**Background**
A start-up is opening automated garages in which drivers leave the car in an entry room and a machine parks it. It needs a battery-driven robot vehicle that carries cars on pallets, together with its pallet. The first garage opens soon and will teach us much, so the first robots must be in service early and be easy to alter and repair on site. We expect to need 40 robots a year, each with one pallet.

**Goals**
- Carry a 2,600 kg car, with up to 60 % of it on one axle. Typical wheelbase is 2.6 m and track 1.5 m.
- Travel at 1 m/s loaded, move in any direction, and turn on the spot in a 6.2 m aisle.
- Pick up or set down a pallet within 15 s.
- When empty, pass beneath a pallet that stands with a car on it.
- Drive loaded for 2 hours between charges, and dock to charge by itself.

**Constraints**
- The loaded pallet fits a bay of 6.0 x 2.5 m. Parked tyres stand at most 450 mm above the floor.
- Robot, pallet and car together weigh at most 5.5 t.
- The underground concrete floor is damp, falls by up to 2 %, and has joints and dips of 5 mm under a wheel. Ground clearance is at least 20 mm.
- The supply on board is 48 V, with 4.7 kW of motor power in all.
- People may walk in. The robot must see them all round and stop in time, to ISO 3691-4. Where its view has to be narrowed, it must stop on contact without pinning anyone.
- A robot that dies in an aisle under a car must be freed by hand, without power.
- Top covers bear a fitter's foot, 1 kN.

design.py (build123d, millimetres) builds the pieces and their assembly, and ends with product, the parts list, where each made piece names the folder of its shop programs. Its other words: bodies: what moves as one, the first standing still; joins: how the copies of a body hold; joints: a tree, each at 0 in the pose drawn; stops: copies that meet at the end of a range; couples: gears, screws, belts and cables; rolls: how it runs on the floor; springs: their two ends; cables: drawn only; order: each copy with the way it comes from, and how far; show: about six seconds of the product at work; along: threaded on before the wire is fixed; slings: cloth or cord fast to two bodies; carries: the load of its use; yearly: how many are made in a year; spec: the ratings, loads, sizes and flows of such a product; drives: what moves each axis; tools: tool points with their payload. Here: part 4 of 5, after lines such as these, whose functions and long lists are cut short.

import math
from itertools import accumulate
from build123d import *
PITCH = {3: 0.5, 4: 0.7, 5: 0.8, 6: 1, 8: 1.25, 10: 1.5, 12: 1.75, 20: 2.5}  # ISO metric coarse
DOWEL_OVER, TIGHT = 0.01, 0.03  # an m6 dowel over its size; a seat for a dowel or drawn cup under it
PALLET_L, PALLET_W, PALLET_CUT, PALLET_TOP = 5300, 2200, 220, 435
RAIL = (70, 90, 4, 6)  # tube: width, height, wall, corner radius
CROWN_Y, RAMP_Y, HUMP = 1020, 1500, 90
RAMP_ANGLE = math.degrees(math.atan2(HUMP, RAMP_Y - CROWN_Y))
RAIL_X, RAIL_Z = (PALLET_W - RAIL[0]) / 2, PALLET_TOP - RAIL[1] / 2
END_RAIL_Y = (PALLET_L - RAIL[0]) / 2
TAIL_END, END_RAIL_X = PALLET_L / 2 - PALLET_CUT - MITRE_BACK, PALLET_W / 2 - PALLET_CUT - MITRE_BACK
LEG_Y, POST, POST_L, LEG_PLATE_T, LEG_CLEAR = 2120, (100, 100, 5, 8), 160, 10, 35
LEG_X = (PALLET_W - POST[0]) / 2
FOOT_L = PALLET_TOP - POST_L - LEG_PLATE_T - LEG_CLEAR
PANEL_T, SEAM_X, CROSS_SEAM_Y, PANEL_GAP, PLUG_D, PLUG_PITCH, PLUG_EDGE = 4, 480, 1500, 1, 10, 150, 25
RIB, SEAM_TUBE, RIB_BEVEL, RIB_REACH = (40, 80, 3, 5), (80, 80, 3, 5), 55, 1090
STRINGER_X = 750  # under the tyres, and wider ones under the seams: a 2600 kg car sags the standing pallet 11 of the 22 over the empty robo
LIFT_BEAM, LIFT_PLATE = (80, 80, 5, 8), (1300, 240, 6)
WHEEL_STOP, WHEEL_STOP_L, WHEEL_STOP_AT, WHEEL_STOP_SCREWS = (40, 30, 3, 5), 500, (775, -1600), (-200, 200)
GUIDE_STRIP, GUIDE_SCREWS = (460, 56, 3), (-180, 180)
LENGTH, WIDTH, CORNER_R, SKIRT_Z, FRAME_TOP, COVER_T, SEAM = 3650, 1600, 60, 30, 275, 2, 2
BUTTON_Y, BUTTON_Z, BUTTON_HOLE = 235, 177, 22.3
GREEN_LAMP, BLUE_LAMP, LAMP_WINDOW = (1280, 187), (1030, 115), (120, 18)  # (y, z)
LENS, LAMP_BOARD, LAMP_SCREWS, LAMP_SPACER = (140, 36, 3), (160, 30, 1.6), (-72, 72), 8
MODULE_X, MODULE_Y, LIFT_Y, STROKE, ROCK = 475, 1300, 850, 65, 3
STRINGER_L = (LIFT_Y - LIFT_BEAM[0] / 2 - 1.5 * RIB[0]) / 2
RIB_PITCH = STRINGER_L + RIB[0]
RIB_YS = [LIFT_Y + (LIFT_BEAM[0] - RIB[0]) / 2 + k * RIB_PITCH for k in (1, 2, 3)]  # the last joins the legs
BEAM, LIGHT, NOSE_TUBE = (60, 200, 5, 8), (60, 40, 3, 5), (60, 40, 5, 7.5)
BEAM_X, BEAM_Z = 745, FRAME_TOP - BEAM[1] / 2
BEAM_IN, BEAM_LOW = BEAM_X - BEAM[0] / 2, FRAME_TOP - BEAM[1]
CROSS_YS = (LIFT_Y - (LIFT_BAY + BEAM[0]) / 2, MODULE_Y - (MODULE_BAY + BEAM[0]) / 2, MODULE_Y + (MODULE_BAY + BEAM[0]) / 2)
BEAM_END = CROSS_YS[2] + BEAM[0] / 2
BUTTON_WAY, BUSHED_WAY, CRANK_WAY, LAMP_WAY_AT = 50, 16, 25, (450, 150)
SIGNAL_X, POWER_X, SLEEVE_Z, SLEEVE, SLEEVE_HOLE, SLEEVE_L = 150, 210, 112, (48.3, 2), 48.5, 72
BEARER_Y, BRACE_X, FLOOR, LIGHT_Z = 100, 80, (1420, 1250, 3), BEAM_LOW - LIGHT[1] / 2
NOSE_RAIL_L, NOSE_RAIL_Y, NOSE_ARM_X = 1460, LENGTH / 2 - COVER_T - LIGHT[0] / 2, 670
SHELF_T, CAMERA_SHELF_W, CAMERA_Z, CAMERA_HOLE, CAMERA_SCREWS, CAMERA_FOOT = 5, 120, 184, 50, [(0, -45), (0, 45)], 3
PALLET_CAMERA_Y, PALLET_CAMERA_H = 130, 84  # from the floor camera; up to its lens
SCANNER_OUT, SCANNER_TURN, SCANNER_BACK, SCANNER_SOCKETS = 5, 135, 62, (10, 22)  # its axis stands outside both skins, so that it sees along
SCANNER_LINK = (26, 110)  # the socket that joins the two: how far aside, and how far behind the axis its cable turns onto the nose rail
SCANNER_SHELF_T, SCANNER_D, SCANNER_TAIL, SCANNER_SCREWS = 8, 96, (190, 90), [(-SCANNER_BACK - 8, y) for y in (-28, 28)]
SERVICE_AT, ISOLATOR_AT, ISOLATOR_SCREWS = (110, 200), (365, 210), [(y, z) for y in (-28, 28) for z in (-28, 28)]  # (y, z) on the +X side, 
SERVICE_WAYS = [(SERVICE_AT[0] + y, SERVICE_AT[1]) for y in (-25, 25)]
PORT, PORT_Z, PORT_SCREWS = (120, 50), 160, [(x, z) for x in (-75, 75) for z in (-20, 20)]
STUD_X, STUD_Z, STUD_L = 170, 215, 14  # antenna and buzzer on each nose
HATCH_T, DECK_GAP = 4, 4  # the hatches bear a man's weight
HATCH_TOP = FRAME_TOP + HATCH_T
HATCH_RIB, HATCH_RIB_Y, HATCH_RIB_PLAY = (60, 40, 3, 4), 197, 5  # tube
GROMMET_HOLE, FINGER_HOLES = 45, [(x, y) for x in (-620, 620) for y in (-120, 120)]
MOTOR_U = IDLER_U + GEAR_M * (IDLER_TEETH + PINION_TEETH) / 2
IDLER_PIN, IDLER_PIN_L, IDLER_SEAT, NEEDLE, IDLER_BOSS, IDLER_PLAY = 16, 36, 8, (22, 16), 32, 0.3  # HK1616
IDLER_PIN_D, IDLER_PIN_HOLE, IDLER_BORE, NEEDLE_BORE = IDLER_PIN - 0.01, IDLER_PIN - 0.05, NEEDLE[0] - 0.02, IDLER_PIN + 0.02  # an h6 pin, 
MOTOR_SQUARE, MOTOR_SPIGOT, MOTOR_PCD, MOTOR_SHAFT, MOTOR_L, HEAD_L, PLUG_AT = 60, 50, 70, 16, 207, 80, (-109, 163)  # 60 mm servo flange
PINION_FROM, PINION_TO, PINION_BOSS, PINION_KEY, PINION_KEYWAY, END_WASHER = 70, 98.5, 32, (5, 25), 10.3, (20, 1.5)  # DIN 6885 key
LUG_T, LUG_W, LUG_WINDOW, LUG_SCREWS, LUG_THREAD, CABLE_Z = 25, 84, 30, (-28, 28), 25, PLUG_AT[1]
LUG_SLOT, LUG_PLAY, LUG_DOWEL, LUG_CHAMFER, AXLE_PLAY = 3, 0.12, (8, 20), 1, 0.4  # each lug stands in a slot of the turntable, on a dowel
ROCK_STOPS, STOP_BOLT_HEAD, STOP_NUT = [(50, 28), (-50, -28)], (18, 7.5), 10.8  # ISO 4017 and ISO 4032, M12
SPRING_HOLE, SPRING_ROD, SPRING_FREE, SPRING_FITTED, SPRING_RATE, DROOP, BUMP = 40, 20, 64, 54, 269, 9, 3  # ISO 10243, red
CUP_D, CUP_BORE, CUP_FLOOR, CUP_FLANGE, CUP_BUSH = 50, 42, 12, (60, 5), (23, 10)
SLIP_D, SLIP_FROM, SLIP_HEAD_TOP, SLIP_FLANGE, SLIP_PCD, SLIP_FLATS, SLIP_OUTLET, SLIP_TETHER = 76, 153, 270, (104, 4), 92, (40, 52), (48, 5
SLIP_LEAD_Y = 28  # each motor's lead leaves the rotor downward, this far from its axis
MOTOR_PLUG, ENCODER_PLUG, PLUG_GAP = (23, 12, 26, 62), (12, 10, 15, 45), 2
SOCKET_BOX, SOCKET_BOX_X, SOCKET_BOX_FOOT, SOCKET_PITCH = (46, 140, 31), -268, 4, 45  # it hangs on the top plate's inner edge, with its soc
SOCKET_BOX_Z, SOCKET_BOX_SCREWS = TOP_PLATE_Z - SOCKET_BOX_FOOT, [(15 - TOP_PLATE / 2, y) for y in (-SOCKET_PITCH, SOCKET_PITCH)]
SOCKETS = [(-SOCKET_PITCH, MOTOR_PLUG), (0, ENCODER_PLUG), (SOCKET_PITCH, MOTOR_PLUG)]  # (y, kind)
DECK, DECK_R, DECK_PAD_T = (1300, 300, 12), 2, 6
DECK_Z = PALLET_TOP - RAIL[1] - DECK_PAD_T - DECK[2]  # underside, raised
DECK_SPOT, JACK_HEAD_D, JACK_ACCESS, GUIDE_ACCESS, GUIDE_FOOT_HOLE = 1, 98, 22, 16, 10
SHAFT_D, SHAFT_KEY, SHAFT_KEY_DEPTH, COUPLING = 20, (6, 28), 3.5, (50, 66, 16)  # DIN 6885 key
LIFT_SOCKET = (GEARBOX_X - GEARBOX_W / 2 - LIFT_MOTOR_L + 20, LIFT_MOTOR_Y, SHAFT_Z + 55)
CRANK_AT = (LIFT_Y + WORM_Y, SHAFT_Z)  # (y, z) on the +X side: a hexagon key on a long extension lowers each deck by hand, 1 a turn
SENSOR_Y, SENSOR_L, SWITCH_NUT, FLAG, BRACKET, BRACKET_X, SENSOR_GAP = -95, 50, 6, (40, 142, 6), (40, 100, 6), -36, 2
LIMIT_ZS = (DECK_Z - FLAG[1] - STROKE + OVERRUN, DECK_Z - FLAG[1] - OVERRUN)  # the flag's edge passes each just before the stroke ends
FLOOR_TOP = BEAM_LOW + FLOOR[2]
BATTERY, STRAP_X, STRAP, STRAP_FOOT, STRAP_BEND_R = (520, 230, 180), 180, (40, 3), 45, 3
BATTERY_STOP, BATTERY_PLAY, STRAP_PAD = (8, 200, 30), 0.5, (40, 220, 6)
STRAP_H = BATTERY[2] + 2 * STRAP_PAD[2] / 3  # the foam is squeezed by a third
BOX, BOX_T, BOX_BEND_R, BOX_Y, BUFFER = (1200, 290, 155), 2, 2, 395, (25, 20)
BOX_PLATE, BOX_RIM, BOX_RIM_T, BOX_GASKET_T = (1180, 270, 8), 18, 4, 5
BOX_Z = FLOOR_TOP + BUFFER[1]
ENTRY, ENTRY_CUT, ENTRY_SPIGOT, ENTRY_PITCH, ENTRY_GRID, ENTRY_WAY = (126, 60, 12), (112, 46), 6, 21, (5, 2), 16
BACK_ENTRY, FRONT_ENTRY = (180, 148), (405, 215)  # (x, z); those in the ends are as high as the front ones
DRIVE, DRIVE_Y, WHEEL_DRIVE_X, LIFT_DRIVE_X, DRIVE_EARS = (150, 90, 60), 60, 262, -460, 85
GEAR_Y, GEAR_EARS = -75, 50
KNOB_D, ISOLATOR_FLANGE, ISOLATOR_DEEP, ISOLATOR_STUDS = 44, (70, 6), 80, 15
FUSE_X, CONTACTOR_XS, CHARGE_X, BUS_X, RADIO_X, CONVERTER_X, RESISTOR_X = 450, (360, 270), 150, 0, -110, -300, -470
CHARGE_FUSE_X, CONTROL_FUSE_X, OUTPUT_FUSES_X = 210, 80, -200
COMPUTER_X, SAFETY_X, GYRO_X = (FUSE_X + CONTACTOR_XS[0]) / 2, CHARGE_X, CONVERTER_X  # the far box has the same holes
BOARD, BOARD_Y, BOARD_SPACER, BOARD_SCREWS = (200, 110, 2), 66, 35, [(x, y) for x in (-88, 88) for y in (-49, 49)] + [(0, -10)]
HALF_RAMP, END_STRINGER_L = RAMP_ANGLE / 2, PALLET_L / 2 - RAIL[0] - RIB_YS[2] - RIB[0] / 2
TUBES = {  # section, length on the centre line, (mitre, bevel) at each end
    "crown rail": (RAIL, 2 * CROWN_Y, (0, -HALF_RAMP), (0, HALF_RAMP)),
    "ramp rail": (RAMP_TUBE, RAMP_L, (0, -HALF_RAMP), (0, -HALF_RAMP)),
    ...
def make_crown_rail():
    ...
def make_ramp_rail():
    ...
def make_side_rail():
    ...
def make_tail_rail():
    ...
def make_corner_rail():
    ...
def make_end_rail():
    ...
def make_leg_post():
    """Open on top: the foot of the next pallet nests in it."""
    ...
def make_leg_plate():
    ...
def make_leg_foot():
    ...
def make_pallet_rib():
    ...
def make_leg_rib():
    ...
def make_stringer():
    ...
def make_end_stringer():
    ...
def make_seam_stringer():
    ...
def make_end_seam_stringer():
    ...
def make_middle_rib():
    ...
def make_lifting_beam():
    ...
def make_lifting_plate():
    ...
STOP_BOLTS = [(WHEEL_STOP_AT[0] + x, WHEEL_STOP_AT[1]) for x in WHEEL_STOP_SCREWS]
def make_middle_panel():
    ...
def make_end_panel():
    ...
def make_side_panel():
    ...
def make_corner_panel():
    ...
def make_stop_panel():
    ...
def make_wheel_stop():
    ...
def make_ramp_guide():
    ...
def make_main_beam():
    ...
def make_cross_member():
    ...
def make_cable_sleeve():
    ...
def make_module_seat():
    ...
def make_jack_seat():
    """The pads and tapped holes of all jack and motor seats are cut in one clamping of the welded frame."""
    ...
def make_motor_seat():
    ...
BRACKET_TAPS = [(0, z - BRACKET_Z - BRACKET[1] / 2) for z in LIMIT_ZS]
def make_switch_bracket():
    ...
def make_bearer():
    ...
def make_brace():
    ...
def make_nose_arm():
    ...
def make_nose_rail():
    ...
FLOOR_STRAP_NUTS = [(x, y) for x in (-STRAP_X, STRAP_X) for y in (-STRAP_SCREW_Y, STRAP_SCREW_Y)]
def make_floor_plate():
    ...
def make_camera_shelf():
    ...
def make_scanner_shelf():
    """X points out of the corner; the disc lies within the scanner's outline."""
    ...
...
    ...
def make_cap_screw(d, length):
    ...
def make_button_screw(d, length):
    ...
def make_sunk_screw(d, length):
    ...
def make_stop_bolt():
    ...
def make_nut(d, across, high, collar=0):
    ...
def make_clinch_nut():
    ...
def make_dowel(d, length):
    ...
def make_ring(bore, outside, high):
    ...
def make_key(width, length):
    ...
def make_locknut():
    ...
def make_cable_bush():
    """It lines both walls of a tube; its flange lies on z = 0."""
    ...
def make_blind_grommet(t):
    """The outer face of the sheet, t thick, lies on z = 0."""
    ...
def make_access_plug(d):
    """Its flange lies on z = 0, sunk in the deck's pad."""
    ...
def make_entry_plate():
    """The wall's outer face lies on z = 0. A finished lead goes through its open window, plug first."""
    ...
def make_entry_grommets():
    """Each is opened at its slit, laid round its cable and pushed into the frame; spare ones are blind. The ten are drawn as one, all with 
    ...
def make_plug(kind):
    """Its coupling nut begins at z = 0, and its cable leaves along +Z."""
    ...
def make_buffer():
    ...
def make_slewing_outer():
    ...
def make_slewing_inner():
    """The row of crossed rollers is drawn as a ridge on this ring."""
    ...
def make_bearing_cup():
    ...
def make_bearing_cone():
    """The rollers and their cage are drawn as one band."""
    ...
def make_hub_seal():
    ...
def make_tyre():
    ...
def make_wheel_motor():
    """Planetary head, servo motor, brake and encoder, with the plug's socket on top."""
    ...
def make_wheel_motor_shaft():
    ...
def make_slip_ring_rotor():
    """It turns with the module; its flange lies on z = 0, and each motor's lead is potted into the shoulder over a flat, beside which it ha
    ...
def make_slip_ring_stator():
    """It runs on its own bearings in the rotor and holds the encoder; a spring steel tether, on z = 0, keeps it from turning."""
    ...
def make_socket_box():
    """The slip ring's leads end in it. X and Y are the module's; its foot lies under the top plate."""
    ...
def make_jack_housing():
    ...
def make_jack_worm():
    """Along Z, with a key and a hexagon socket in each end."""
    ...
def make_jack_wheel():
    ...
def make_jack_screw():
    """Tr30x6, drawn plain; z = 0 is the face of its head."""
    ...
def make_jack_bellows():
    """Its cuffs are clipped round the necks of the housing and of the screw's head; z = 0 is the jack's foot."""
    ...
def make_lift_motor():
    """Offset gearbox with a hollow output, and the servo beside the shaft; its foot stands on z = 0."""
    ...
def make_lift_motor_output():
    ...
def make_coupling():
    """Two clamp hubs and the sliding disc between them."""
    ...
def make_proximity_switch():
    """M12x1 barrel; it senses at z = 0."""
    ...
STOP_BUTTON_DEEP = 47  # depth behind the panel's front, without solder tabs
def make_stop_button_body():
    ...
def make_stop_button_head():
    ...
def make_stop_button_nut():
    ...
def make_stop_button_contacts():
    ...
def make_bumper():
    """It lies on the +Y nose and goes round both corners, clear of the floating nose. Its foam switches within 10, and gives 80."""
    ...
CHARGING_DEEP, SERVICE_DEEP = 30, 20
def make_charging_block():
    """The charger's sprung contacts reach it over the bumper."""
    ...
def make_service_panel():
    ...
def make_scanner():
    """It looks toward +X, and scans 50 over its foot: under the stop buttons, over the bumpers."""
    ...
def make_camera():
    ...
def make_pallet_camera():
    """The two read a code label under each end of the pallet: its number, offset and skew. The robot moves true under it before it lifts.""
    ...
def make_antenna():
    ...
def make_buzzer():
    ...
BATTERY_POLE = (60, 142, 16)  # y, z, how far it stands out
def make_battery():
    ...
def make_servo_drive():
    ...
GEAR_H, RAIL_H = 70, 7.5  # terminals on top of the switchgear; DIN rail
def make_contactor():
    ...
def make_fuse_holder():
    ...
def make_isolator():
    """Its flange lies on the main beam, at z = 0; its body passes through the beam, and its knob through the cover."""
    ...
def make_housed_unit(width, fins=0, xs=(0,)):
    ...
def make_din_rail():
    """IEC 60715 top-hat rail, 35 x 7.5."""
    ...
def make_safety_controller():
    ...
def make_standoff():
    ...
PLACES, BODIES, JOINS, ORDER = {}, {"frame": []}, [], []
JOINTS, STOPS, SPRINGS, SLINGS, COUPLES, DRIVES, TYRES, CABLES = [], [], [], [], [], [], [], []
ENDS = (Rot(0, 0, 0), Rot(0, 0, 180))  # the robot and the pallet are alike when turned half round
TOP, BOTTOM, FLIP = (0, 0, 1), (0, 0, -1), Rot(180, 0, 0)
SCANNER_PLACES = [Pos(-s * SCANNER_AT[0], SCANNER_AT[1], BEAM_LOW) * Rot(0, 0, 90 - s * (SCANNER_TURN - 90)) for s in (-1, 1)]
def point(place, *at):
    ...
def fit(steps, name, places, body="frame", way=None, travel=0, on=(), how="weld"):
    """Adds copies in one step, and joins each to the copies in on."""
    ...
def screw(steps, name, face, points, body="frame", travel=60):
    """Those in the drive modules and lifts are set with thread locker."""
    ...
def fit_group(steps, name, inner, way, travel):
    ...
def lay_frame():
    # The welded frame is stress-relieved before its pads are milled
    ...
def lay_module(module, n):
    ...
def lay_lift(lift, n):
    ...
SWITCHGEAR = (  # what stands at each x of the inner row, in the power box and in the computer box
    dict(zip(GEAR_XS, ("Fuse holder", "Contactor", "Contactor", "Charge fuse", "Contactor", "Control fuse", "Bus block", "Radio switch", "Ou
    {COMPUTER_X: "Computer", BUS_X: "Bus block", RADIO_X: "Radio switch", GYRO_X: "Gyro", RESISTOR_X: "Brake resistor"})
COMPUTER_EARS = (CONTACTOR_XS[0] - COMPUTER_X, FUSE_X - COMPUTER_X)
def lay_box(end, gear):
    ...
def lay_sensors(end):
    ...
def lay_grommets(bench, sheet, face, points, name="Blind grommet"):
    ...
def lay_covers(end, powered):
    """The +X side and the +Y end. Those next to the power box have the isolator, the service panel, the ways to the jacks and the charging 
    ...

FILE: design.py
def lay_pallet():
    steps, body, lengthwise = [], "pallet", Rot(0, 0, 90)
    rib_z, panel_z = PALLET_TOP - PANEL_T - RIB[1] / 2, PALLET_TOP - PANEL_T
    end_rails = fit(steps, "Pallet end rail", [end * Pos(0, -END_RAIL_Y, RAIL_Z) for end in ENDS], body)
    rails, ramps = {}, {}
    for sx, sy, corner_turn in ((1, 1, 135), (-1, 1, 225), (-1, -1, 315), (1, -1, 45)):
        outward, leg = Rot(0, 0, 90 * sy), Pos(sx * LEG_X, sy * LEG_Y, 0)
        corner = fit(steps, "Pallet corner rail", [Pos(sx * (RAIL_X + END_RAIL_X) / 2, sy * (TAIL_END + END_RAIL_Y) / 2, RAIL_Z) * Rot(0, 0, corner_turn)], body, TOP, 120, [end_rails[sy > 0]])
        tail = fit(steps, "Pallet tail rail", [Pos(sx * RAIL_X, sy * (TAIL_END - TUBES["tail rail"][1] / 2), RAIL_Z) * outward * Rot(0 if sx == sy else 180, 0, 0)], body, TOP, 120, corner)
        post = fit(steps, "Leg post", [leg * Pos(0, 0, PALLET_TOP - POST_L / 2) * Rot(0, 90, 0)], body, TOP, 200, tail)
        plate = fit(steps, "Leg plate", [leg * Pos(0, 0, LEG_CLEAR + FOOT_L)], body, BOTTOM, 40, post)
        fit(steps, "Leg foot", [leg * Pos(0, 0, LEG_CLEAR)], body, BOTTOM, 40, plate)
        side = fit(steps, "Pallet side rail", [Pos(sx * RAIL_X, sy * (RAMP_Y + TUBES["side rail"][1] / 2), RAIL_Z) * outward], body, TOP, 120, post)
        ramp_at = Pos(sx * RAIL_X, sy * (CROWN_Y + RAMP_Y) / 2, RAIL_Z + HUMP / 2) * outward * Rot(0, RAMP_ANGLE, 0)
        ramp = fit(steps, "Pallet ramp rail", [ramp_at], body, TOP, 120, side)
        rails[sx, sy], ramps[sx, sy] = ramp + side + post + tail + corner, ramp_at * Pos(0, 0, RAIL[1] / 2)
    ribs = {sy: [fit(steps, name, [Pos(0, sy * y, rib_z)], body, BOTTOM, 120, [rails[sx, sy][k] for sx in (-1, 1)])[0]
                 for k, (name, y) in enumerate(zip(("Pallet rib", "Pallet rib", "Leg rib"), RIB_YS))] for sy in (1, -1)}
    across, deck = [ribs[1][0], ribs[-1][0]], Pos(0, 0, panel_z)
    panel = {(sx, 0): fit(steps, "Side deck panel", [end * deck], body, TOP, 120, across + [rails[sx, 1][0], rails[sx, -1][0]])[0] for end, sx in zip(ENDS, (1, -1))}
    panel[0, 0], = fit(steps, "Middle deck panel", [deck], body, TOP, 120, across)
    panels = list(panel.values())
    for end, s in zip(ENDS, (1, -1)):
        for name, sx, sy in (("End deck panel", 0, s), ("Corner deck panel", s, s), ("Stop deck panel", s, -s)):
            panel[sx, sy], = fit(steps, name, [end * deck], body, TOP, 120, [*ribs[sy][1:], end_rails[sy > 0], *(rails[sx, sy][1:] if sx else ())])
    for sx in (1, -1):
        fit(steps, "Pallet crown rail", [Pos(sx * RAIL_X, 0, RAIL_Z + HUMP) * lengthwise], body, TOP, 120, [panel[sx, 0], rails[sx, 1][0], rails[sx, -1][0]])
    middle_ribs = fit(steps, "Pallet middle rib", [Pos(0, k * RIB_PITCH, rib_z) for k in (-1, 0, 1)], body, BOTTOM, 120, panels)
    for end, sy in zip(ENDS, (1, -1)):
        beam = fit(steps, "Lifting beam", [end * Pos(0, LIFT_Y, rib_z)], body, BOTTOM, 120, panels)
        row = [middle_ribs[1], middle_ribs[1 + sy], *beam, *ribs[sy], end_rails[sy > 0]]
        starts = [RIB[0] / 2, RIB_PITCH + RIB[0] / 2, LIFT_Y + LIFT_BEAM[0] / 2, *[y + RIB[0] / 2 for y in RIB_YS]]
        for start, near, beyond in zip(starts, row, row[1:]):
            names, length = (("End stringer", "End seam stringer"), END_STRINGER_L) if beyond in end_rails else (("Stringer", "Seam stringer"), STRINGER_L)
            bays = [0] * (start < CROSS_SEAM_Y) + [sy] * (start + length > CROSS_SEAM_Y)
            for sx in (1, -1):
                for name, x, lanes in zip(names, (STRINGER_X, SEAM_X), ((sx,), (sx, 0))):
                    over = [panel[lane, bay] for lane in lanes for bay in bays]
                    fit(steps, name, [Pos(sx * x, sy * (start + length / 2), rib_z) * lengthwise], body, BOTTOM, 120, [near, beyond, *over])
        fit(steps, "Lifting plate", [end * Pos(0, LIFT_Y, PALLET_TOP - RAIL[1])], body, BOTTOM, 40, beam)
    for end in ENDS:
        fit(steps, "Wheel stop", [end * Pos(*WHEEL_STOP_AT, PALLET_TOP + WHEEL_STOP[1] / 2)], body, TOP, 120)
        screw(steps, "Cap screw M8x20", end * Pos(0, 0, PALLET_TOP + WHEEL_STOP[2]), STOP_BOLTS, body)
        fit(steps, "Lock nut M8", [end * Pos(*at, panel_z) * FLIP for at in STOP_BOLTS], body, BOTTOM, 100)
    for top in ramps.values():
        fit(steps, "Ramp guide", [top], body, TOP, 120)
        screw(steps, "Button screw M5x8", top * Pos(0, 0, GUIDE_STRIP[2]), [(x, 0) for x in GUIDE_SCREWS], body)
    fit_group(ORDER, "pallet", steps, TOP, 340)
    JOINTS.append({"name": "pallet", "type": "slide", "on": "lift 1", "moves": body, "at": [0, LIFT_Y, PALLET_TOP - RAIL[1]], "axis": [0, 0, 1], "range": [0, 340], "loose": True})


MODULES = [end * Pos(0, MODULE_Y, 0) * turn * Pos(MODULE_X, 0, 0) for end in ENDS for turn in ENDS]
lay_frame()
for number, module_place in enumerate(MODULES, 1):
    lay_module(module_place, number)
for number, (robot_end, box_gear) in enumerate(zip(ENDS, SWITCHGEAR), 1):
    lay_lift(robot_end * Pos(0, LIFT_Y, 0), number)
    lay_box(robot_end, box_gear)
    lay_sensors(robot_end)
fit(ORDER, "Battery", [Pos(0, 0, FLOOR_TOP)], way=TOP, travel=220)
for strap_x in (-STRAP_X, STRAP_X):
    strap_steps = []
    battery_strap = fit(strap_steps, "Battery strap", [Pos(strap_x, 0, FLOOR_TOP)])
    fit(strap_steps, "Strap pad", [Pos(strap_x, 0, FLOOR_TOP + STRAP_H - STRAP_PAD[2])], way=BOTTOM, travel=200, on=battery_strap, how="glue")
    fit_group(ORDER, f"strap {len(PLACES['Strap pad'])}", strap_steps, TOP, 220)
screw(ORDER, "Button screw M6x10", Pos(0, 0, FLOOR_TOP + STRAP[1]), FLOOR_STRAP_NUTS)
for robot_end in ENDS:
    lay_covers(robot_end, powered=robot_end is ENDS[0])
hatch_steps = []
middle_hatch = fit(hatch_steps, "Middle hatch", [Pos(0, 0, FRAME_TOP)])
fit(hatch_steps, "Hatch rib", [Pos(0, y, FRAME_TOP - HATCH_RIB[1] / 2) for y in (-HATCH_RIB_Y, HATCH_RIB_Y)], way=BOTTOM, travel=50, on=middle_hatch)
lay_grommets(hatch_steps, middle_hatch, Pos(0, 0, HATCH_TOP), FINGER_HOLES, "Hatch grommet")
fit_group(ORDER, "middle hatch", hatch_steps, TOP, 140)
screw(ORDER, "Button screw M5x12", Pos(0, 0, HATCH_TOP), MIDDLE_HATCH_SCREWS)
lay_pallet()


# ================================================================ cables
# Each run is tied at its box and to the sleeves that it passes, and ends in a plug; of these only the motors' and swivel encoders' are drawn
def cable(d, finish, place, corners, bodies=()):
    """Straight runs through the corners, with bends of a little over three diameters; None keeps a size from the corner before. bodies: (first corner, body) where it leaves the frame."""
    corners = list(accumulate(corners, lambda before, corner: [a if b is None else b for a, b in zip(before, corner)]))
    at, through = [Vector(point(place, *c)) for c in corners], []
    ways = [(b - a).normalized() for a, b in zip(at, at[1:])]
    for k, p in enumerate(at):
        body = ([b for first, b in bodies if k >= first] or ["frame"])[-1]
        if k in (0, len(at) - 1):
            marks = [(p, ways[min(k, len(ways) - 1)])]
        else:
            back = 3.1 * d * math.tan(math.radians(ways[k - 1].get_angle(ways[k])) / 2)
            marks = [(p - ways[k - 1] * back, ways[k - 1]), (p + ways[k] * back, ways[k])]
        through += [[body, [round(v, 1) for v in q], [round(v, 3) for v in way]] for q, way in marks]
    CABLES.append({"d": d, "finish": finish, "through": through})


SENSOR_CABLE, DATA_CABLE, POWER_CABLE, CHARGE_CABLE, CONTROL_CABLE, TRUNK_CABLE = 4, 5, 10, 7, 6, 8  # power 25 mm2 or 2 x 4 mm2, charge 10 mm2, control 1.5 mm2
WHEEL_CABLE, LIFT_CABLE, FLAT_LEAD = 13, 15, 7  # hybrid: 4 x 1.5 and 4 x 2.5 mm2, with brake and encoder pairs and a screen; the slip ring's flat leads are 18 wide
BOX_FLOOR, PORT_BACK = BOX_Z + BOX_T + BOX_PLATE[2], LENGTH / 2 - COVER_T - CHARGING_DEEP
GEAR_TOP, DRIVE_TOP, BOARD_TOP = BOX_FLOOR + GEAR_H, BOX_FLOOR + DRIVE[2], BOX_FLOOR + BOARD_SPACER + BOARD[2]
GEAR_ROW, DRIVE_ROW, BOARD_ROW = BOX_Y + GEAR_Y, BOX_Y + DRIVE_Y, BOX_Y + BOARD_Y
BOARD_PORTS_X, BOARD_PORTS, BOARD_EDGE, LAMP_SOCKET = 94, (-32, -16, 0, 16, 32), 46, (58, -9)
STOP_SOCKETS, DRIVE_SOCKETS, TRUNK_SOCKETS, RADIO_SOCKET, COIL_SOCKETS, LAMP_SOCKETS, RESCUE_SOCKET = {-1: -74, 1: 74}, {-1: -46, 1: 28}, (-24, 0), -60, (41, 52, 63), (-60, -36, 36), 62  # x on the board
LOW, HIGH = -0.5, 0.5  # the rows of an entry frame


def entry(plate, column, row):
    return plate[0] + column * ENTRY_PITCH, plate[1] + row * ENTRY_PITCH


def out_of_box(s, hole, sleeve, lane):
    """Through a hole of the back entry plate on side s, and down into a lane of the sleeves."""
    x, z = entry(BACK_ENTRY, *hole)
    return [(s * x, None, z), (None, BOX_Y + BOX[1] / 2 + 32, None), (s * (sleeve + lane[0]), CROSS_YS[0] - SLEEVE_L / 2 - 14, SLEEVE_Z + lane[1])]


def from_board(s, port, hole, lane):
    return [(s * BOARD_PORTS_X, BOARD_ROW + BOARD_PORTS[port], BACK_ENTRY[1]), *out_of_box(s, hole, SIGNAL_X, lane)]


def from_gear(x, y, s, hole, lane):
    """From the back of a unit in the gear row; it crosses over at y."""
    return [(x, GEAR_ROW + 40, entry(BACK_ENTRY, *hole)[1]), (None, y, None), *out_of_box(s, hole, SIGNAL_X, lane)]


def through_end(s, start, hole):
    y, z = entry((BOX_Y, FRONT_ENTRY[1]), *hole)
    return [start, (None, None, z), (s * (BOX[0] / 2 - 35), y, None), (s * (BOX[0] / 2 + 35), None, None)]


def over_top(d, finish, place, start, end, z, *between):
    cable(d, finish, place, [start, (None, None, z), *[(*p, z) for p in between], (*end[:2], z), end])


def gear(x, side=0, dx=0):
    return (x + dx, GEAR_ROW + 20 * side, GEAR_TOP)


def board_pad(x, y):
    return (x, BOARD_ROW + y, BOARD_TOP)


def wire_module(end, s, n):
    """The drive's cables plug into the socket box, and flat leads lie from there to the slip ring's stator; those of its rotor plug into the motors."""
    module, sprung = MODULES[n - 1], f"suspension {n}"
    runs = ((WHEEL_CABLE, "orange rubber", (1, LOW), (-5, -4)), (CONTROL_CABLE, "green rubber", (2, HIGH), (-16, 6)), (WHEEL_CABLE, "orange rubber", (2, LOW), (4, -14)))
    for (d, finish, hole, lane), (y, kind) in zip(runs, SOCKETS):
        way, tail = out_of_box(s, hole, POWER_X, lane), SOCKET_BOX_Z - PLUG_GAP - kind[3]
        way = [(way[0][0], DRIVE_ROW + DRIVE[1] / 2, way[0][2]), *way[1:], (None, MODULE_Y + y, None)]
        cable(d, finish, end, [*way, (s * (MODULE_X + SOCKET_BOX_X), None, tail)], [(len(way), sprung)])
        across = y / SOCKET_PITCH * SLIP_OUTLET[1] / 3
        cable(FLAT_LEAD, "black rubber", module, [(SOCKET_BOX_X + SOCKET_BOX[0] / 2, across, SLIP_OUTLET[2]), (-SLIP_OUTLET[0], None, None)], [(0, sprung)])
    way = [(0, SLIP_LEAD_Y, SLIP_FROM + SLIP_FLATS[1]), (None, None, CABLE_Z)]
    for turn in ENDS:
        cable(WHEEL_CABLE, "orange rubber", module * turn, [*way, (None, MOTOR_U, None), (PLUG_AT[0] + PLUG_GAP + MOTOR_PLUG[3], None, None)], [(0, f"swivel {n}"), (len(way), f"rocker {n}")])


def wire_end(end, n):
    wall, sensor_y, to_stud = BEAM_IN - 40, LIFT_Y + SENSOR_Y, lambda s: [(None, BEAM_END + 40, None), (s * STUD_X, BEAM_END + 120, STUD_Z), (None, LENGTH / 2 - STUD_L, None)]
    for k, s in enumerate((1, -1)):
        wire_module(end, s, 2 * n - 1 + k)
        tail = DECK_Z + DECK[2] + DECK_PAD_T - SENSOR_GAP - SENSOR_L
        way = [*from_board(s, 3, (-2, HIGH), (-3, 14)), (None, sensor_y - 20, None), (None, None, 150), (s * (SIGNAL_X + 70), sensor_y, 195)]
        cable(SENSOR_CABLE, "black rubber", end, [*way, (s * SIGNAL_X, None, tail - 30), (None, None, tail)], [(len(way), f"lift {n}")])  # pallet switch
        way = through_end(s, board_pad(STOP_SOCKETS[s], -BOARD_EDGE), (0, HIGH))
        cable(DATA_CABLE, "yellow rubber", end, [*way, (s * (wall - 30), 430, 160), (None, BUTTON_Y, BUTTON_Z), (s * (WIDTH / 2 - STOP_BUTTON_DEEP), None, None)])  # stop button
        over_top(POWER_CABLE, "red rubber", end, gear(BUS_X, 1, s * 25), (s * (WHEEL_DRIVE_X - 60), DRIVE_ROW, DRIVE_TOP), 214)  # wheel drive's supply
        over_top(CONTROL_CABLE, "violet rubber", end, board_pad(DRIVE_SOCKETS[s], 8 - BOARD_EDGE), (s * (WHEEL_DRIVE_X - 60), DRIVE_ROW + 30, DRIVE_TOP), 190)  # CAN, 24 V, safe stop and brake release
    cable(SENSOR_CABLE, "yellow rubber", end, [*from_board(1, 2, (-2, LOW), (0, -14)), (None, NOSE_RAIL_Y - 70, None), (None, None, LIGHT_Z), (None, LENGTH / 2, None)])  # bumper
    for socket, s, column, lane, (y, z) in zip(LAMP_SOCKETS, (-1, -1, 1), (1, 0, 2), (3, -3, 0), (GREEN_LAMP, BLUE_LAMP, GREEN_LAMP)):
        way, gap = through_end(s, board_pad(socket, BOARD_EDGE), (column, LOW)), s * (BEAM_X + BEAM[0] / 2 + LAMP_SPACER + LAMP_BOARD[2] + 2)
        past_crank = (None, CRANK_AT[0], CRANK_AT[1] + math.copysign(GROMMET_HOLE, z - CRANK_AT[1]))
        cable(SENSOR_CABLE, "grey rubber", end, [*way, (s * wall, LAMP_WAY_AT[0], LAMP_WAY_AT[1] + lane), (gap, None, None), past_crank, (None, y - 120, z + s * LAMP_SOCKET[1]), (None, y - LAMP_SOCKET[0], None)])
    over_top(POWER_CABLE, "red rubber", end, gear(BUS_X, 1), (LIFT_DRIVE_X + 60, DRIVE_ROW - 20, DRIVE_TOP), 233)
    over_top(POWER_CABLE, "red rubber", end, gear(BUS_X, -0.5, -12), gear(RESISTOR_X, 1, 40), 215, (CONVERTER_X, GEAR_ROW + 10))  # brake chopper
    over_top(CONTROL_CABLE, "violet rubber", end, (-WHEEL_DRIVE_X - 60, DRIVE_ROW + 30, DRIVE_TOP), (LIFT_DRIVE_X + 60, DRIVE_ROW + 30, DRIVE_TOP), 190)
    way, (x, y, z) = through_end(-1, (LIFT_DRIVE_X - 60, BOX_Y + 2 * ENTRY_PITCH, DRIVE_TOP), (2, HIGH))[:2], LIFT_SOCKET
    way += [(-wall, None, None), (None, 585, None), (None, None, SLEEVE_Z + 7), (-POWER_X - 12, None, None), (None, LIFT_Y + y, None), (None, None, z)]
    cable(LIFT_CABLE, "orange rubber", end, [*way, (x - PLUG_GAP - MOTOR_PLUG[3], None, None)])  # lift motor
    for port, hole, lane, z in ((4, (-2, LOW), (-14, -4), LIMIT_ZS[0]), (1, (-1, LOW), (-11, 7), LIMIT_ZS[1])):
        cable(SENSOR_CABLE, "black rubber", end, [*from_board(-1, port, hole, lane), (None, sensor_y, None), (-90, None, z), (-SENSOR_GAP - SENSOR_L, None, None)])  # lift limit switch
    for finish, way, side in (("yellow rubber", from_board(-1, 0, (0, LOW), (9, -9)), -1), ("green rubber", from_gear(RADIO_X - 35, 385, -1, (0, HIGH), (14, 2)), 1)):  # scanner: supply and outputs; field sets
        bend, socket = [point(SCANNER_PLACES[0], x, side * SCANNER_SOCKETS[0], SCANNER_SHELF_T + SCANNER_SOCKETS[1]) for x in (-200, -SCANNER_BACK)]
        cable(DATA_CABLE, finish, end, [*way, (None, bend[1], None), bend, socket])
    first, second = [[point(place, -x, s * SCANNER_LINK[0], SCANNER_SHELF_T + SCANNER_SOCKETS[1]) for x in (SCANNER_BACK, SCANNER_LINK[1])] for s, place in zip((-1, 1), SCANNER_PLACES)]
    cable(DATA_CABLE, "yellow rubber", end, [*first, (-600, None, BEAM_LOW + 4), (600, None, None), *second[::-1]])  # second scanner, from the first; tied to the nose rail
    cable(DATA_CABLE, "green rubber", end, [*from_gear(RADIO_X - 15, 395, -1, (-1, HIGH), (-3, 3)), (None, MODULE_Y, None), (None, None, CAMERA_Z + 26), (-35, None, None)])  # floor camera
    cable(DATA_CABLE, "green rubber", end, [*from_gear(RADIO_X + 30, 385, 1, (-1, HIGH), (-3, 3)), (None, MODULE_Y + PALLET_CAMERA_Y, None), (None, None, CAMERA_Z + 26), (35, None, None)])  # pallet camera
    (x, _, z), *way = out_of_box(-1, (1, HIGH), SIGNAL_X, (6, 10))
    cable(SENSOR_CABLE, "black rubber", end, [gear(RADIO_X, 1, -35), (None, None, 196), (x, DRIVE_ROW + 40, None), (None, DRIVE_ROW + 60, None), (None, None, z), *way, *to_stud(-1)])  # antenna
    cable(SENSOR_CABLE, "grey rubber", end, [*from_board(1, 1, (-1, LOW), (6, 10)), *to_stud(1)])  # buzzer
    over_top(DATA_CABLE, "grey rubber", end, board_pad(RADIO_SOCKET, -BOARD_EDGE), gear(RADIO_X, 1, 25), 195)  # 24 V for the radio switch and its cameras


def between_boxes(d, finish, start, end, s, column, z):
    """From the power box to the computer box, at whose end it lies, through the front entry plates on side s."""
    x, row_z = entry(FRONT_ENTRY, column, LOW)
    y = GEAR_ROW - 50
    cable(d, finish, Location(), [start, (None, None, z), (s * x, max(start[1], GEAR_ROW + 8), None), (None, y, row_z), (None, -y, None), (None, -max(end[1], GEAR_ROW + 8), z), (-end[0], -end[1], None), (None, None, end[2])])


def wire_supply():
    here, back, (pole_y, pole_z, pole_out) = *ENDS, BATTERY_POLE
    pole_x, z, (inner, high), outer = BATTERY[0] / 2 + pole_out, FLOOR_TOP + pole_z, entry(FRONT_ENTRY, -2, HIGH), entry(FRONT_ENTRY, 2, HIGH)[0]
    cable(POWER_CABLE, "red rubber", here, [(pole_x, pole_y, z), (outer, None, high), (None, GEAR_ROW - 20, None), gear(FUSE_X, -1)])
    cable(POWER_CABLE, "black rubber", here, [(-pole_x, pole_y, z), (-inner, None, high), (None, GEAR_ROW - 30, None), (BUS_X - 25, None, None), (None, None, GEAR_TOP)])
    for start, column in ((gear(FUSE_X, 1), -2), (gear(CONTACTOR_XS[0], 1), -1)):  # to the isolator, and back from it
        stud = (BEAM_X + BEAM[0] / 2 - ISOLATOR_DEEP, ISOLATOR_AT[0] + (2 * column + 3) * ISOLATOR_STUDS, ISOLATOR_AT[1])
        cable(POWER_CABLE, "red rubber", here, [*through_end(1, start, (column, HIGH)), stud])
    over_top(POWER_CABLE, "red rubber", here, gear(CONTACTOR_XS[0], -1), gear(CONTACTOR_XS[1], 1), 212)
    over_top(POWER_CABLE, "red rubber", here, gear(CONTACTOR_XS[1], -1), gear(BUS_X, -1, 25), 226)
    over_top(CHARGE_CABLE, "red rubber", here, gear(CONTACTOR_XS[0], 1, -5), gear(CHARGE_FUSE_X, 1, 4), 232)
    over_top(CHARGE_CABLE, "red rubber", here, gear(CHARGE_FUSE_X, -1), gear(CHARGE_X, -1), 200)
    over_top(CHARGE_CABLE, "red rubber", here, gear(CHARGE_FUSE_X, 1, -4), gear(CONTROL_FUSE_X, 1), 212)
    x, y = entry(BACK_ENTRY, 0, HIGH)[0], LENGTH / 2 - 110
    plus = [gear(CHARGE_X, 1), (None, None, 201), (x, GEAR_ROW + 60, None), (None, GEAR_ROW + 130, entry(BACK_ENTRY, 0, HIGH)[1]), *out_of_box(1, (0, HIGH), SIGNAL_X, (13, 1))[1:]]
    for finish, way, pole in (("red rubber", plus, 30), ("black rubber", from_gear(BUS_X + 25, 392, 1, (0, LOW), (9, -9)), -30)):  # charging block
        cable(CHARGE_CABLE, finish, here, [*way, (None, y + pole / 2, None), (pole, None, PORT_Z), (None, PORT_BACK, None)])
    over_top(CONTROL_CABLE, "red rubber", here, gear(CONTROL_FUSE_X, -1), gear(CONVERTER_X, -1, 40), 198, (CONTROL_FUSE_X - 30, GEAR_ROW - 45), (CONVERTER_X + 70, GEAR_ROW - 45))  # converter's input
    over_top(CONTROL_CABLE, "black rubber", here, gear(BUS_X, 0, -32), gear(CONVERTER_X, 0, 40), 206)
    over_top(TRUNK_CABLE, "grey rubber", here, gear(CONVERTER_X, 1, 40), gear(OUTPUT_FUSES_X, 1, -4), 204)  # its output, 4 mm2, and from the fuses to both boards
    over_top(CONTROL_CABLE, "grey rubber", here, gear(OUTPUT_FUSES_X, 1, 4), board_pad(0, BOARD_EDGE), 200)
    between_boxes(CONTROL_CABLE, "grey rubber", gear(OUTPUT_FUSES_X, -1), board_pad(0, BOARD_EDGE), -1, -2, 243)
    for finish, dx, column, level_z in (("red rubber", 12, -2, 244), ("black rubber", -12, -1, 252)):  # 48 V
        between_boxes(CHARGE_CABLE, finish, gear(BUS_X, 0, dx), gear(BUS_X, 0, -dx), 1, column, level_z)
    between_boxes(DATA_CABLE, "green rubber", gear(RADIO_X, 0.5, -25), gear(RADIO_X, 0.5, -25), 1, 0, 236)  # network
    for k, socket in enumerate(TRUNK_SOCKETS):  # the boards' two trunks to the safety controller
        between_boxes(TRUNK_CABLE, "yellow rubber", board_pad(socket, 10 - BOARD_EDGE), gear(SAFETY_X, -k, 30), -1, k, 243 + 9 * k)
        over_top(TRUNK_CABLE, "yellow rubber", back, board_pad(socket, 10 - BOARD_EDGE), gear(SAFETY_X, 1, 30 * k - 35), 204)
    for k, (socket, x) in enumerate(zip(COIL_SOCKETS, (CHARGE_X, *CONTACTOR_XS[::-1]))):  # contactor's coil and mirror contact
        over_top(SENSOR_CABLE, "grey rubber", here, board_pad(socket, -BOARD_EDGE), (x + 22, GEAR_ROW, GEAR_TOP - 12), 184, (socket + 30, GEAR_ROW + 60 + 6 * k), (x + 22, GEAR_ROW + 60 + 6 * k))
    panel_x, (x, row_z) = WIDTH / 2 - COVER_T - SERVICE_DEEP, entry(FRONT_ENTRY, 1, LOW)
    way = [(-panel_x, -SERVICE_WAYS[0][0], SERVICE_AT[1]), (-500, None, None), (None, 120, high), (-outer, 190, None), (None, GEAR_ROW - 42, None), (-405, None, 240), (60, None, None), (SAFETY_X - 35, GEAR_ROW - 35, None)]
    cable(CONTROL_CABLE, "grey rubber", back, [*way, (None, None, GEAR_TOP)])  # service panel
    for end, s in zip(ENDS, (1, -1)):  # outside supply and brake release, to each board
        way = [(s * panel_x, s * SERVICE_WAYS[1][0] + 3, SERVICE_AT[1]), (s * 600, None, None), (s * x, None, row_z), (None, GEAR_ROW - 50, None), (None, GEAR_ROW + 8, 250)]
        cable(DATA_CABLE, "blue rubber", end, [*way, (RESCUE_SOCKET, BOARD_ROW + BOARD_EDGE, None), (None, None, BOARD_TOP)])
    cable(DATA_CABLE, "violet rubber", back, [(pole_x, pole_y, z), (outer, None, high), (None, GEAR_ROW - 20, None), (None, None, GEAR_TOP)])  # battery's management board, to the computer
    cable(CONTROL_CABLE, "violet rubber", back, [(BOARD_PORTS_X, BOARD_ROW + BOARD_PORTS[0], BACK_ENTRY[1]), (125, None, None), (None, None, 198), (*gear(COMPUTER_X, 1)[:2], None), gear(COMPUTER_X, 1)])  # computer: 24 V and CAN
    for k, x in enumerate((COMPUTER_X - 45, SAFETY_X)):  # network to the computer and the safety controller
        over_top(DATA_CABLE, "green rubber", back, gear(x, -1), gear(RADIO_X, -1, 25 * k), 196, (x - 20, GEAR_ROW - 56 + 6 * k), (RADIO_X + 25 * k + 20, GEAR_ROW - 56 + 6 * k))
    over_top(SENSOR_CABLE, "grey rubber", back, gear(COMPUTER_X, -1, 15), gear(GYRO_X), 203, (COMPUTER_X, GEAR_ROW - 45), (GYRO_X + 20, GEAR_ROW - 45))  # gyro


for number, robot_end in enumerate(ENDS, 1):
    wire_end(robot_end, number)
wire_supply()


def copies(name, piece):
    return [place * piece for place in PLACES[name]]


if __name__ == "__main__":
    assembly = Compound(children=[
        *copies("Pallet crown rail", make_crown_rail()),  # Pallet crown rail
        *copies("Pallet ramp rail", make_ramp_rail()),  # Pallet ramp rail
        *copies("Pallet side rail", make_side_rail()),  # Pallet side rail
        *copies("Pallet tail rail", make_tail_rail()),  # Pallet tail rail
        *copies("Pallet corner rail", make_corner_rail()),  # Pallet corner rail
        *copies("Pallet end rail", make_end_rail()),  # Pallet end rail
        *copies("Leg post", make_leg_post()),  # Leg post
        *copies("Leg plate", make_leg_plate()),  # Leg plate
        *copies("Leg foot", make_leg_foot()),  # Leg foot
        *copies("Pallet rib", make_pallet_rib()),  # Pallet rib
        *copies("Leg rib", make_leg_rib()),  # Leg rib
        *copies("Stringer", make_stringer()),  # Stringer
        *copies("End stringer", make_end_stringer()),  # End stringer
        *copies("Seam stringer", make_seam_stringer()),  # Seam stringer
        *copies("End seam stringer", make_end_seam_stringer()),  # End seam stringer
        *copies("Pallet middle rib", make_middle_rib()),  # Pallet middle rib
        *copies("Lifting beam", make_lifting_beam()),  # Lifting beam
        *copies("Lifting plate", make_lifting_plate()),  # Lifting plate

        *copies("Middle deck panel", make_middle_panel()),  # Middle deck panel
        *copies("Side deck panel", make_side_panel()),  # Side deck panel
        *copies("End deck panel", make_end_panel()),  # End deck panel
        *copies("Corner deck panel", make_corner_panel()),  # Corner deck panel
        *copies("Stop deck panel", make_stop_panel()),  # Stop deck panel
        *copies("Wheel stop", make_wheel_stop()),  # Wheel stop
        *copies("Ramp guide", make_ramp_guide()),  # Ramp guide
        *copies("Main beam", make_main_beam()),  # Main beam
        *copies("Cross member", make_cross_member()),  # Cross member
        *copies("Module seat", make_module_seat()),  # Module seat
        *copies("Jack seat", make_jack_seat()),  # Jack seat
        *copies("Motor seat", make_motor_seat()),  # Motor seat
        *copies("Bearer", make_bearer()),  # Bearer
        *copies("Brace", make_brace()),  # Brace
        *copies("Nose arm", make_nose_arm()),  # Nose arm
        *copies("Nose rail", make_nose_rail()),  # Nose rail
        *copies("Cable sleeve", make_cable_sleeve()),  # Cable sleeve
        *copies("Switch bracket", make_switch_bracket()),  # Switch bracket
        *copies("Floor plate", make_floor_plate()),  # Floor plate
        *copies("Camera shelf", make_camera_shelf()),  # Camera shelf
        *copies("Hatch bearer", make_hatch_bearer()),  # Hatch bearer
        *copies("Rib rest", make_rib_rest()),  # Rib rest
        *copies("Scanner shelf", make_scanner_shelf()),  # Scanner shelf
        *copies("Eye block", make_eye_block()),  # Eye block
        *copies("Cover spacer", make_cover_spacer()),  # Cover spacer
        *copies("Battery stop", make_battery_stop()),  # Battery stop
        *copies("Side cover", make_side_cover()),  # Side cover
        *copies("Service side cover", make_service_side_cover()),  # Service side cover
        *copies("Lamp side cover", make_lamp_side_cover()),  # Lamp side cover
        *copies("Crank side cover", make_crank_side_cover()),  # Crank side cover
        *copies("Nose wall", make_nose_wall()),  # Nose wall
        *copies("Charging nose wall", make_charging_nose_wall()),  # Charging nose wall
        *copies("Nose top", make_nose_top()),  # Nose top
        *copies("Middle hatch", make_middle_hatch()),  # Middle hatch
        *copies("End hatch", make_end_hatch()),  # End hatch
        *copies("Hatch rib", make_hatch_rib()),  # Hatch rib
        *copies("Green lens", make_lens()),  # Green lens
        *copies("Blue lens", make_lens()),  # Blue lens
        *copies("Camera window", make_camera_window()),  # Camera window
        *copies("Lamp board", make_lamp_board()),  # Lamp board
        *copies("Distribution board", make_distribution_board()),  # Distribution board
        *copies("Top plate", make_top_plate()),  # Top plate
        *copies("Spring cup", make_spring_cup()),  # Spring cup
        *copies("Turntable", make_turntable()),  # Turntable
        *copies("Mount sleeve", make_mount_sleeve()),  # Mount sleeve
        *copies("Yoke lug", make_yoke_lug()),  # Yoke lug
        *copies("Keeper", make_keeper()),  # Keeper
        *copies("Axle beam", make_axle_beam()),  # Axle beam
        *copies("Wheel centre", make_wheel_centre()),  # Wheel centre
        *copies("Guide housing", make_guide_housing()),  # Guide housing
        *copies("Module pad", make_module_pad()),  # Module pad
        *copies("Deck pad", make_deck_pad()),  # Deck pad
        *copies("Case gasket", make_case_gasket()),  # Case gasket
        *copies("Gear case", make_gear_case()),  # Gear case
        *copies("Case lid", make_case_lid()),  # Case lid
        *copies("Rocker pin", make_rocker_pin()),  # Rocker pin
        *copies("Stub axle", make_stub_axle()),  # Stub axle
        *copies("Bush", make_bush()),  # Bush
        *copies("Hub gear", make_hub_gear()),  # Hub gear
        *copies("Idler", make_idler()),  # Idler
        *copies("Pinion", make_pinion()),  # Pinion
        *copies("Lift deck", make_lift_deck()),  # Lift deck
        *copies("Deck rib", make_deck_rib()),  # Deck rib
        *copies("Deck end rib", make_deck_end_rib()),  # Deck end rib
        *copies("Switch flag", make_switch_flag()),  # Switch flag
        *copies("Guide post", make_guide_post()),  # Guide post
        *copies("Cross shaft", make_cross_shaft()),  # Cross shaft
        *copies("Strap pad", make_strap_pad()),  # Strap pad
        *copies("Battery strap", make_battery_strap()),  # Battery strap
        *copies("Control box", make_control_box()),  # Control box
        *copies("Box end", make_box_end()),  # Box end
        *copies("Box rim", make_box_rim()),  # Box rim
        *copies("Box gasket", make_box_gasket()),  # Box gasket
        *copies("Box lid", make_box_lid()),  # Box lid
        *copies("Mounting plate", make_mounting_plate()),  # Mounting plate
        *copies("Cap screw M4x8", make_cap_screw(4, 8)),  # Cap screw M4x8
        *copies("Cap screw M4x10", make_cap_screw(4, 10)),  # Cap screw M4x10
        *copies("Cap screw M4x16", make_cap_screw(4, 16)),  # Cap screw M4x16
        *copies("Cap screw M6x16", make_cap_screw(6, 16)),  # Cap screw M6x16
        *copies("Cap screw M8x20", make_cap_screw(8, 20)),  # Cap screw M8x20
        *copies("Cap screw M8x25", make_cap_screw(8, 25)),  # Cap screw M8x25
        *copies("Cap screw M10x35", make_cap_screw(10, 35)),  # Cap screw M10x35
        *copies("Cap screw M10x90", make_cap_screw(10, 90)),  # Cap screw M10x90
        *copies("Cap screw M12x30", make_cap_screw(12, 30)),  # Cap screw M12x30
        *copies("Button screw M5x8", make_button_screw(5, 8)),  # Button screw M5x8
        *copies("Cover screw M5x8", make_button_screw(5, 8)),  # Cover screw M5x8
        *copies("Button screw M5x12", make_button_screw(5, 12)),  # Button screw M5x12
        *copies("Button screw M5x20", make_button_screw(5, 20)),  # Button screw M5x20
        *copies("Button screw M6x10", make_button_screw(6, 10)),  # Button screw M6x10
        *copies("Button screw M6x16", make_button_screw(6, 16)),  # Button screw M6x16
        *copies("Sunk screw M5x20", make_sunk_screw(5, 20)),  # Sunk screw M5x20
        *copies("Sunk screw M6x20", make_sunk_screw(6, 20)),  # Sunk screw M6x20
        *copies("Sunk screw M8x25", make_sunk_screw(8, 25)),  # Sunk screw M8x25
        *copies("Sunk screw M10x25", make_sunk_screw(10, 25)),  # Sunk screw M10x25
        *copies("Sunk screw M12x30", make_sunk_screw(12, 30)),  # Sunk screw M12x30
        *copies("Switch nut", make_nut(12, 18, SWITCH_NUT)),  # Switch nut
        *copies("Stop bolt", make_stop_bolt()),  # Stop bolt
        *copies("Stop bolt nut", make_nut(12, 18, STOP_NUT)),  # Stop bolt nut
        *copies("Lock nut M8", make_nut(8, 13, 6.8, 2.4)),  # Lock nut M8
        *copies("Clinch nut", make_clinch_nut()),  # Clinch nut
        *copies("Lug dowel", make_dowel(LUG_DOWEL[0] + DOWEL_OVER, LUG_DOWEL[1])),  # Lug dowel
        *copies("Idler pin", make_dowel(IDLER_PIN_D, IDLER_PIN_L)),  # Idler pin
        *copies("Pinion key", make_key(*PINION_KEY)),  # Pinion key
        *copies("Shaft key", make_key(*SHAFT_KEY)),  # Shaft key
        *copies("End washer", make_ring(5.3, *END_WASHER)),  # End washer
        *copies("Axle nut", make_locknut()),  # Axle nut
        *copies("Lamp spacer", make_ring(4.3, 8, LAMP_SPACER)),  # Lamp spacer
        *copies("Board standoff", make_standoff()),  # Board standoff
        *copies("Cable bush", make_cable_bush()),  # Cable bush
        *copies("Blind grommet", make_blind_grommet(COVER_T)),  # Blind grommet
        *copies("Hatch grommet", make_blind_grommet(HATCH_T)),  # Hatch grommet
        *copies("Jack access plug", make_access_plug(JACK_ACCESS)),  # Jack access plug
        *copies("Guide access plug", make_access_plug(GUIDE_ACCESS)),  # Guide access plug
        *copies("Entry plate", make_entry_plate()),  # Entry plate
        *copies("Entry grommets", make_entry_grommets()),  # Entry grommets
        *copies("Box mount", make_buffer()),  # Box mount
        *copies("Module spring", make_ring(SPRING_ROD + 0.5, SPRING_HOLE - 1, SPRING_FITTED)),  # Module spring
        *copies("Cup bush", make_ring(SPRING_ROD, CUP_BUSH[0] + TIGHT, CUP_BUSH[1])),  # Cup bush
        *copies("Slewing ring outer", make_slewing_outer()),  # Slewing ring outer
        *copies("Slewing ring inner", make_slewing_inner()),  # Slewing ring inner
        *copies("Bearing cup", make_bearing_cup()),  # Bearing cup
        *copies("Bearing cone", make_bearing_cone()),  # Bearing cone
        *copies("Needle bearing", make_ring(NEEDLE_BORE, *NEEDLE)),  # Needle bearing
        *copies("Hub seal", make_hub_seal()),  # Hub seal
        *copies("Tyre", make_tyre()),  # Tyre
        *copies("Wheel motor", make_wheel_motor()),  # Wheel motor
        *copies("Wheel motor shaft", make_wheel_motor_shaft()),  # Wheel motor shaft
        *copies("Slip ring rotor", make_slip_ring_rotor()),  # Slip ring rotor
        *copies("Slip ring stator", make_slip_ring_stator()),  # Slip ring stator
        *copies("Socket box", make_socket_box()),  # Socket box
        *copies("Motor plug", make_plug(MOTOR_PLUG)),  # Motor plug
        *copies("Encoder plug", make_plug(ENCODER_PLUG)),  # Encoder plug
        *copies("Jack housing", make_jack_housing()),  # Jack housing
        *copies("Jack worm", make_jack_worm()),  # Jack worm
        *copies("Jack worm wheel", make_jack_wheel()),  # Jack worm wheel
        *copies("Jack screw", make_jack_screw()),  # Jack screw
        *copies("Jack bellows", make_jack_bellows()),  # Jack bellows
        *copies("Lift motor", make_lift_motor()),  # Lift motor
        *copies("Lift motor output", make_lift_motor_output()),  # Lift motor output
        *copies("Coupling", make_coupling()),  # Coupling
        *copies("Proximity switch", make_proximity_switch()),  # Proximity switch
        *copies("Stop button", make_stop_button_body()),  # Stop button
        *copies("Stop button head", make_stop_button_head()),  # Stop button head
        *copies("Stop button nut", make_stop_button_nut()),  # Stop button nut
        *copies("Stop button contacts", make_stop_button_contacts()),  # Stop button contacts
        *copies("Bumper edge", make_bumper()),  # Bumper edge
        *copies("Charging block", make_charging_block()),  # Charging block
        *copies("Service panel", make_service_panel()),  # Service panel
        *copies("Scanner", make_scanner()),  # Scanner
        *copies("Camera", make_camera()),  # Camera
        *copies("Pallet camera", make_pallet_camera()),  # Pallet camera
        *copies("Antenna", make_antenna()),  # Antenna
        *copies("Battery", make_battery()),  # Battery
        *copies("Wheel drive", make_servo_drive()),  # Wheel drive
        *copies("Lift drive", make_servo_drive()),  # Lift drive
        *copies("Fuse holder", make_fuse_holder()),  # Fuse holder
        *copies("Charge fuse", make_fuse_holder()),  # Charge fuse
        *copies("Control fuse", make_fuse_holder()),  # Control fuse
        *copies("Output fuses", make_fuse_holder()),  # Output fuses
        *copies("Isolator", make_isolator()),  # Isolator
        *copies("Contactor", make_contactor()),  # Contactor
        *copies("Bus block", make_housed_unit(80)),  # Bus block
        *copies("Radio switch", make_housed_unit(90)),  # Radio switch
        *copies("Converter", make_housed_unit(140, 6)),  # Converter
        *copies("Brake resistor", make_housed_unit(140, 4)),  # Brake resistor
        *copies("Computer", make_housed_unit(170, 6, COMPUTER_EARS)),  # Computer
        *copies("Gyro", make_housed_unit(60)),  # Gyro
        *copies("Buzzer", make_buzzer()),  # Buzzer
        *copies("DIN rail", make_din_rail()),  # DIN rail
        *copies("Safety controller", make_safety_controller()),  # Safety controller
    ])


def made(folder, material, finish, **more):
    return {"folder": folder, "material": material, "finish": finish, **more}


def unit(name, material, finish, grams, threads=None):
    return {"bought": name, "material": material, "finish": finish, "grams": grams, **({"threads": threads} if threads else {})}


def inside(d, points, z0, z1, pitch=None):
    return [{"male": False, "d": d, "pitch": pitch or PITCH[d], "from": [x, y, z0], "to": [x, y, z1]} for x, y in points]


def outside(d, z0, z1, pitch=None):
    return [{"male": True, "d": d, "pitch": pitch or PITCH[d], "from": [0, 0, z0], "to": [0, 0, z1]}]


def socket_thread(kind, at, way):
    return [{"male": True, "d": kind[0], "pitch": 1, "from": list(at), "to": [a + kind[1] * w for a, w in zip(at, way)]}]


def plug_thread(kind):
    return inside(kind[0], [(0, 0)], 0, kind[1] - PLUG_GAP, 1)


def steer(angles):
    return {f"swivel {k}": angle for k, angle in enumerate(angles, 1)}


def decks(z):
    return {"lift 1": z, "lift 2": z, "pallet": max(0, -z - LEG_CLEAR)}


S235, S355 = "mild steel S235", "structural steel S355"
YELLOW, GREY, DARK, ORANGE = "#e6b414 paint", "#7e8086 paint", "#3c3e42 paint", "#d8502a paint"
SLEWING_RING = "bolted crossed roller bearing 160 x 295 x 35, static 173 kN"
TAPER_BEARING = "taper roller bearing 30206, 30 x 62 x 17.25"
WHEEL_MOTOR = "servo motor 48 V 400 W, 1.27 N m at 3000 rpm, with 2 N m brake, encoder and 15:1 planetary gearbox, 70 N m peak, output on taper rollers for 3.2 kN"
LIFT_MOTOR = "servo motor 48 V 750 W, 2.39 N m at 3000 rpm, without brake, with multi-turn encoder and 8:1 hollow-shaft gearbox"
JACK = "worm gearbox screw jack 25 kN, 6:1, lead screw Tr30x6, 70 stroke, with bellows and hand drive socket"
SLIP_RING = "slip ring 76 x 117 for two 48 V servo motors, 8 power rings of 15 A, 45 A peak, 12 signal rings, with absolute encoder 18 bit SSI, potted leads, IP65"
ENTRY_FRAME = "push-in cable entry frame IP54 for ready-made leads, with ten slit grommets for 3 to 16 mm, cut-out 112 x 46"
STOP_BUTTON = "emergency stop button 22 mm, 30 mm head, twist release, 2 NC"
CAR_KG, SPIN = 2600, math.degrees(math.atan2(MODULE_Y, MODULE_X))

product = {
    "name": "Parking AGV with car pallet",
    "yearly": 40,
    "pieces": {
        "Pallet crown rail": made("crown_rail", S355, GREY),
        "Pallet ramp rail": made("ramp_rail", S355, GREY),
        "Pallet side rail": made("side_rail", S355, GREY),
        "Pallet tail rail": made("tail_rail", S355, GREY),
        "Pallet corner rail": made("corner_rail", S355, GREY),
        "Pallet end rail": made("end_rail", S355, GREY),
        "Leg post": made("leg_post", S355, GREY),
        "Leg plate": made("leg_plate", S355, GREY),
        "Leg foot": made("leg_foot", S355, GREY),
        "Pallet rib": made("pallet_rib", S355, GREY),
        "Leg rib": made("leg_rib", S355, GREY),
        "Stringer": made("stringer", S355, GREY),
        "End stringer": made("end_stringer", S355, GREY),
        "Seam stringer": made("seam_stringer", S355, GREY),
        "End seam stringer": made("end_seam_stringer", S355, GREY),
        "Pallet middle rib": made("middle_rib", S355, GREY),
        "Lifting beam": made("lifting_beam", S355, GREY),
        "Lifting plate": made("lifting_plate", S355, GREY),
        "Middle deck panel": made("middle_panel", S355, GREY),
        "Side deck panel": made("side_panel", S355, GREY),
        "End deck panel": made("end_panel", S355, GREY),
        "Corner deck panel": made("corner_panel", S355, GREY),
        "Stop deck panel": made("stop_panel", S355, GREY),
        "Wheel stop": made("wheel_stop", S235, ORANGE),
        "Ramp guide": made("ramp_guide", S235, ORANGE),
        "Main beam": made("main_beam", S355, DARK),
        "Cross member": made("cross_member", S355, DARK),
        "Module seat": made("module_seat", S355, DARK),
        "Jack seat": made("jack_seat", S355, DARK),
        "Motor seat": made("motor_seat", S355, DARK),
        "Bearer": made("bearer", S355, DARK),
        "Brace": made("brace", S355, DARK),
        "Nose arm": made("nose_arm", S355, DARK),
        "Nose rail": made("nose_rail", S355, DARK),
        "Cable sleeve": made("cable_sleeve", S235, DARK),
        "Switch bracket": made("switch_bracket", S235, DARK, threads=inside(12, BRACKET_TAPS, 0, BRACKET[2], 1)),
        "Floor plate": made("floor_plate", S235, DARK),
        "Camera shelf": made("camera_shelf", S235, DARK),
        "Hatch bearer": made("hatch_bearer", S235, DARK),
        "Rib rest": made("rib_rest", S235, DARK),
        "Scanner shelf": made("scanner_shelf", S235, DARK),
        "Eye block": made("eye_block", S355, DARK),
        "Cover spacer": made("cover_spacer", S235, DARK),
        "Battery stop": made("battery_stop", S235, DARK),
        "Side cover": made("side_cover", "steel DC01", YELLOW),
        "Service side cover": made("service_side_cover", "steel DC01", YELLOW),
        "Lamp side cover": made("lamp_side_cover", "steel DC01", YELLOW),
        "Crank side cover": made("crank_side_cover", "steel DC01", YELLOW),
        "Nose wall": made("nose_wall", "steel DC01", YELLOW),
        "Charging nose wall": made("charging_nose_wall", "steel DC01", YELLOW),
        "Nose top": made("nose_top", "steel DC01", YELLOW),
        "Middle hatch": made("middle_hatch", "aluminium 5052-H32", YELLOW),
        "End hatch": made("end_hatch", "aluminium 5052-H32", YELLOW),
        "Hatch rib": made("hatch_rib", "aluminium 6063-T6", YELLOW),
        "Green lens": made("lens", "acrylic", "#35d83a plastic"),
        "Blue lens": made("lens", "acrylic", "#2f7bff plastic"),
        "Camera window": made("camera_window", "acrylic", "clear"),
        "Lamp board": made("lamp_board", "FR4", "green plastic"),
        "Distribution board": made("distribution_board", "FR4", "green plastic"),
        "Top plate": made("top_plate", S355, DARK),  # the paint in the modules and lifts leaves fits and seats bare
        "Spring cup": made("spring_cup", "steel C45", DARK),
        "Turntable": made("turntable", S355, DARK, threads=inside(12, ROCK_STOPS, 0, TABLE_H)),
        "Mount sleeve": made("mount_sleeve", "alloy steel 42CrMo4", "chrome"),
        "Yoke lug": made("yoke_lug", S355, DARK),
        "Keeper": made("keeper", S355, DARK),
        "Axle beam": made("axle_beam", S355, DARK),
        "Wheel centre": made("wheel_centre", S355, DARK),
        "Guide housing": made("guide_housing", S355, DARK),
        "Module pad": made("module_pad", "rubber NR", "black rubber"),
        "Deck pad": made("deck_pad", "rubber NR", "black rubber"),
        "Case gasket": made("case_gasket", "rubber NBR", "black rubber"),
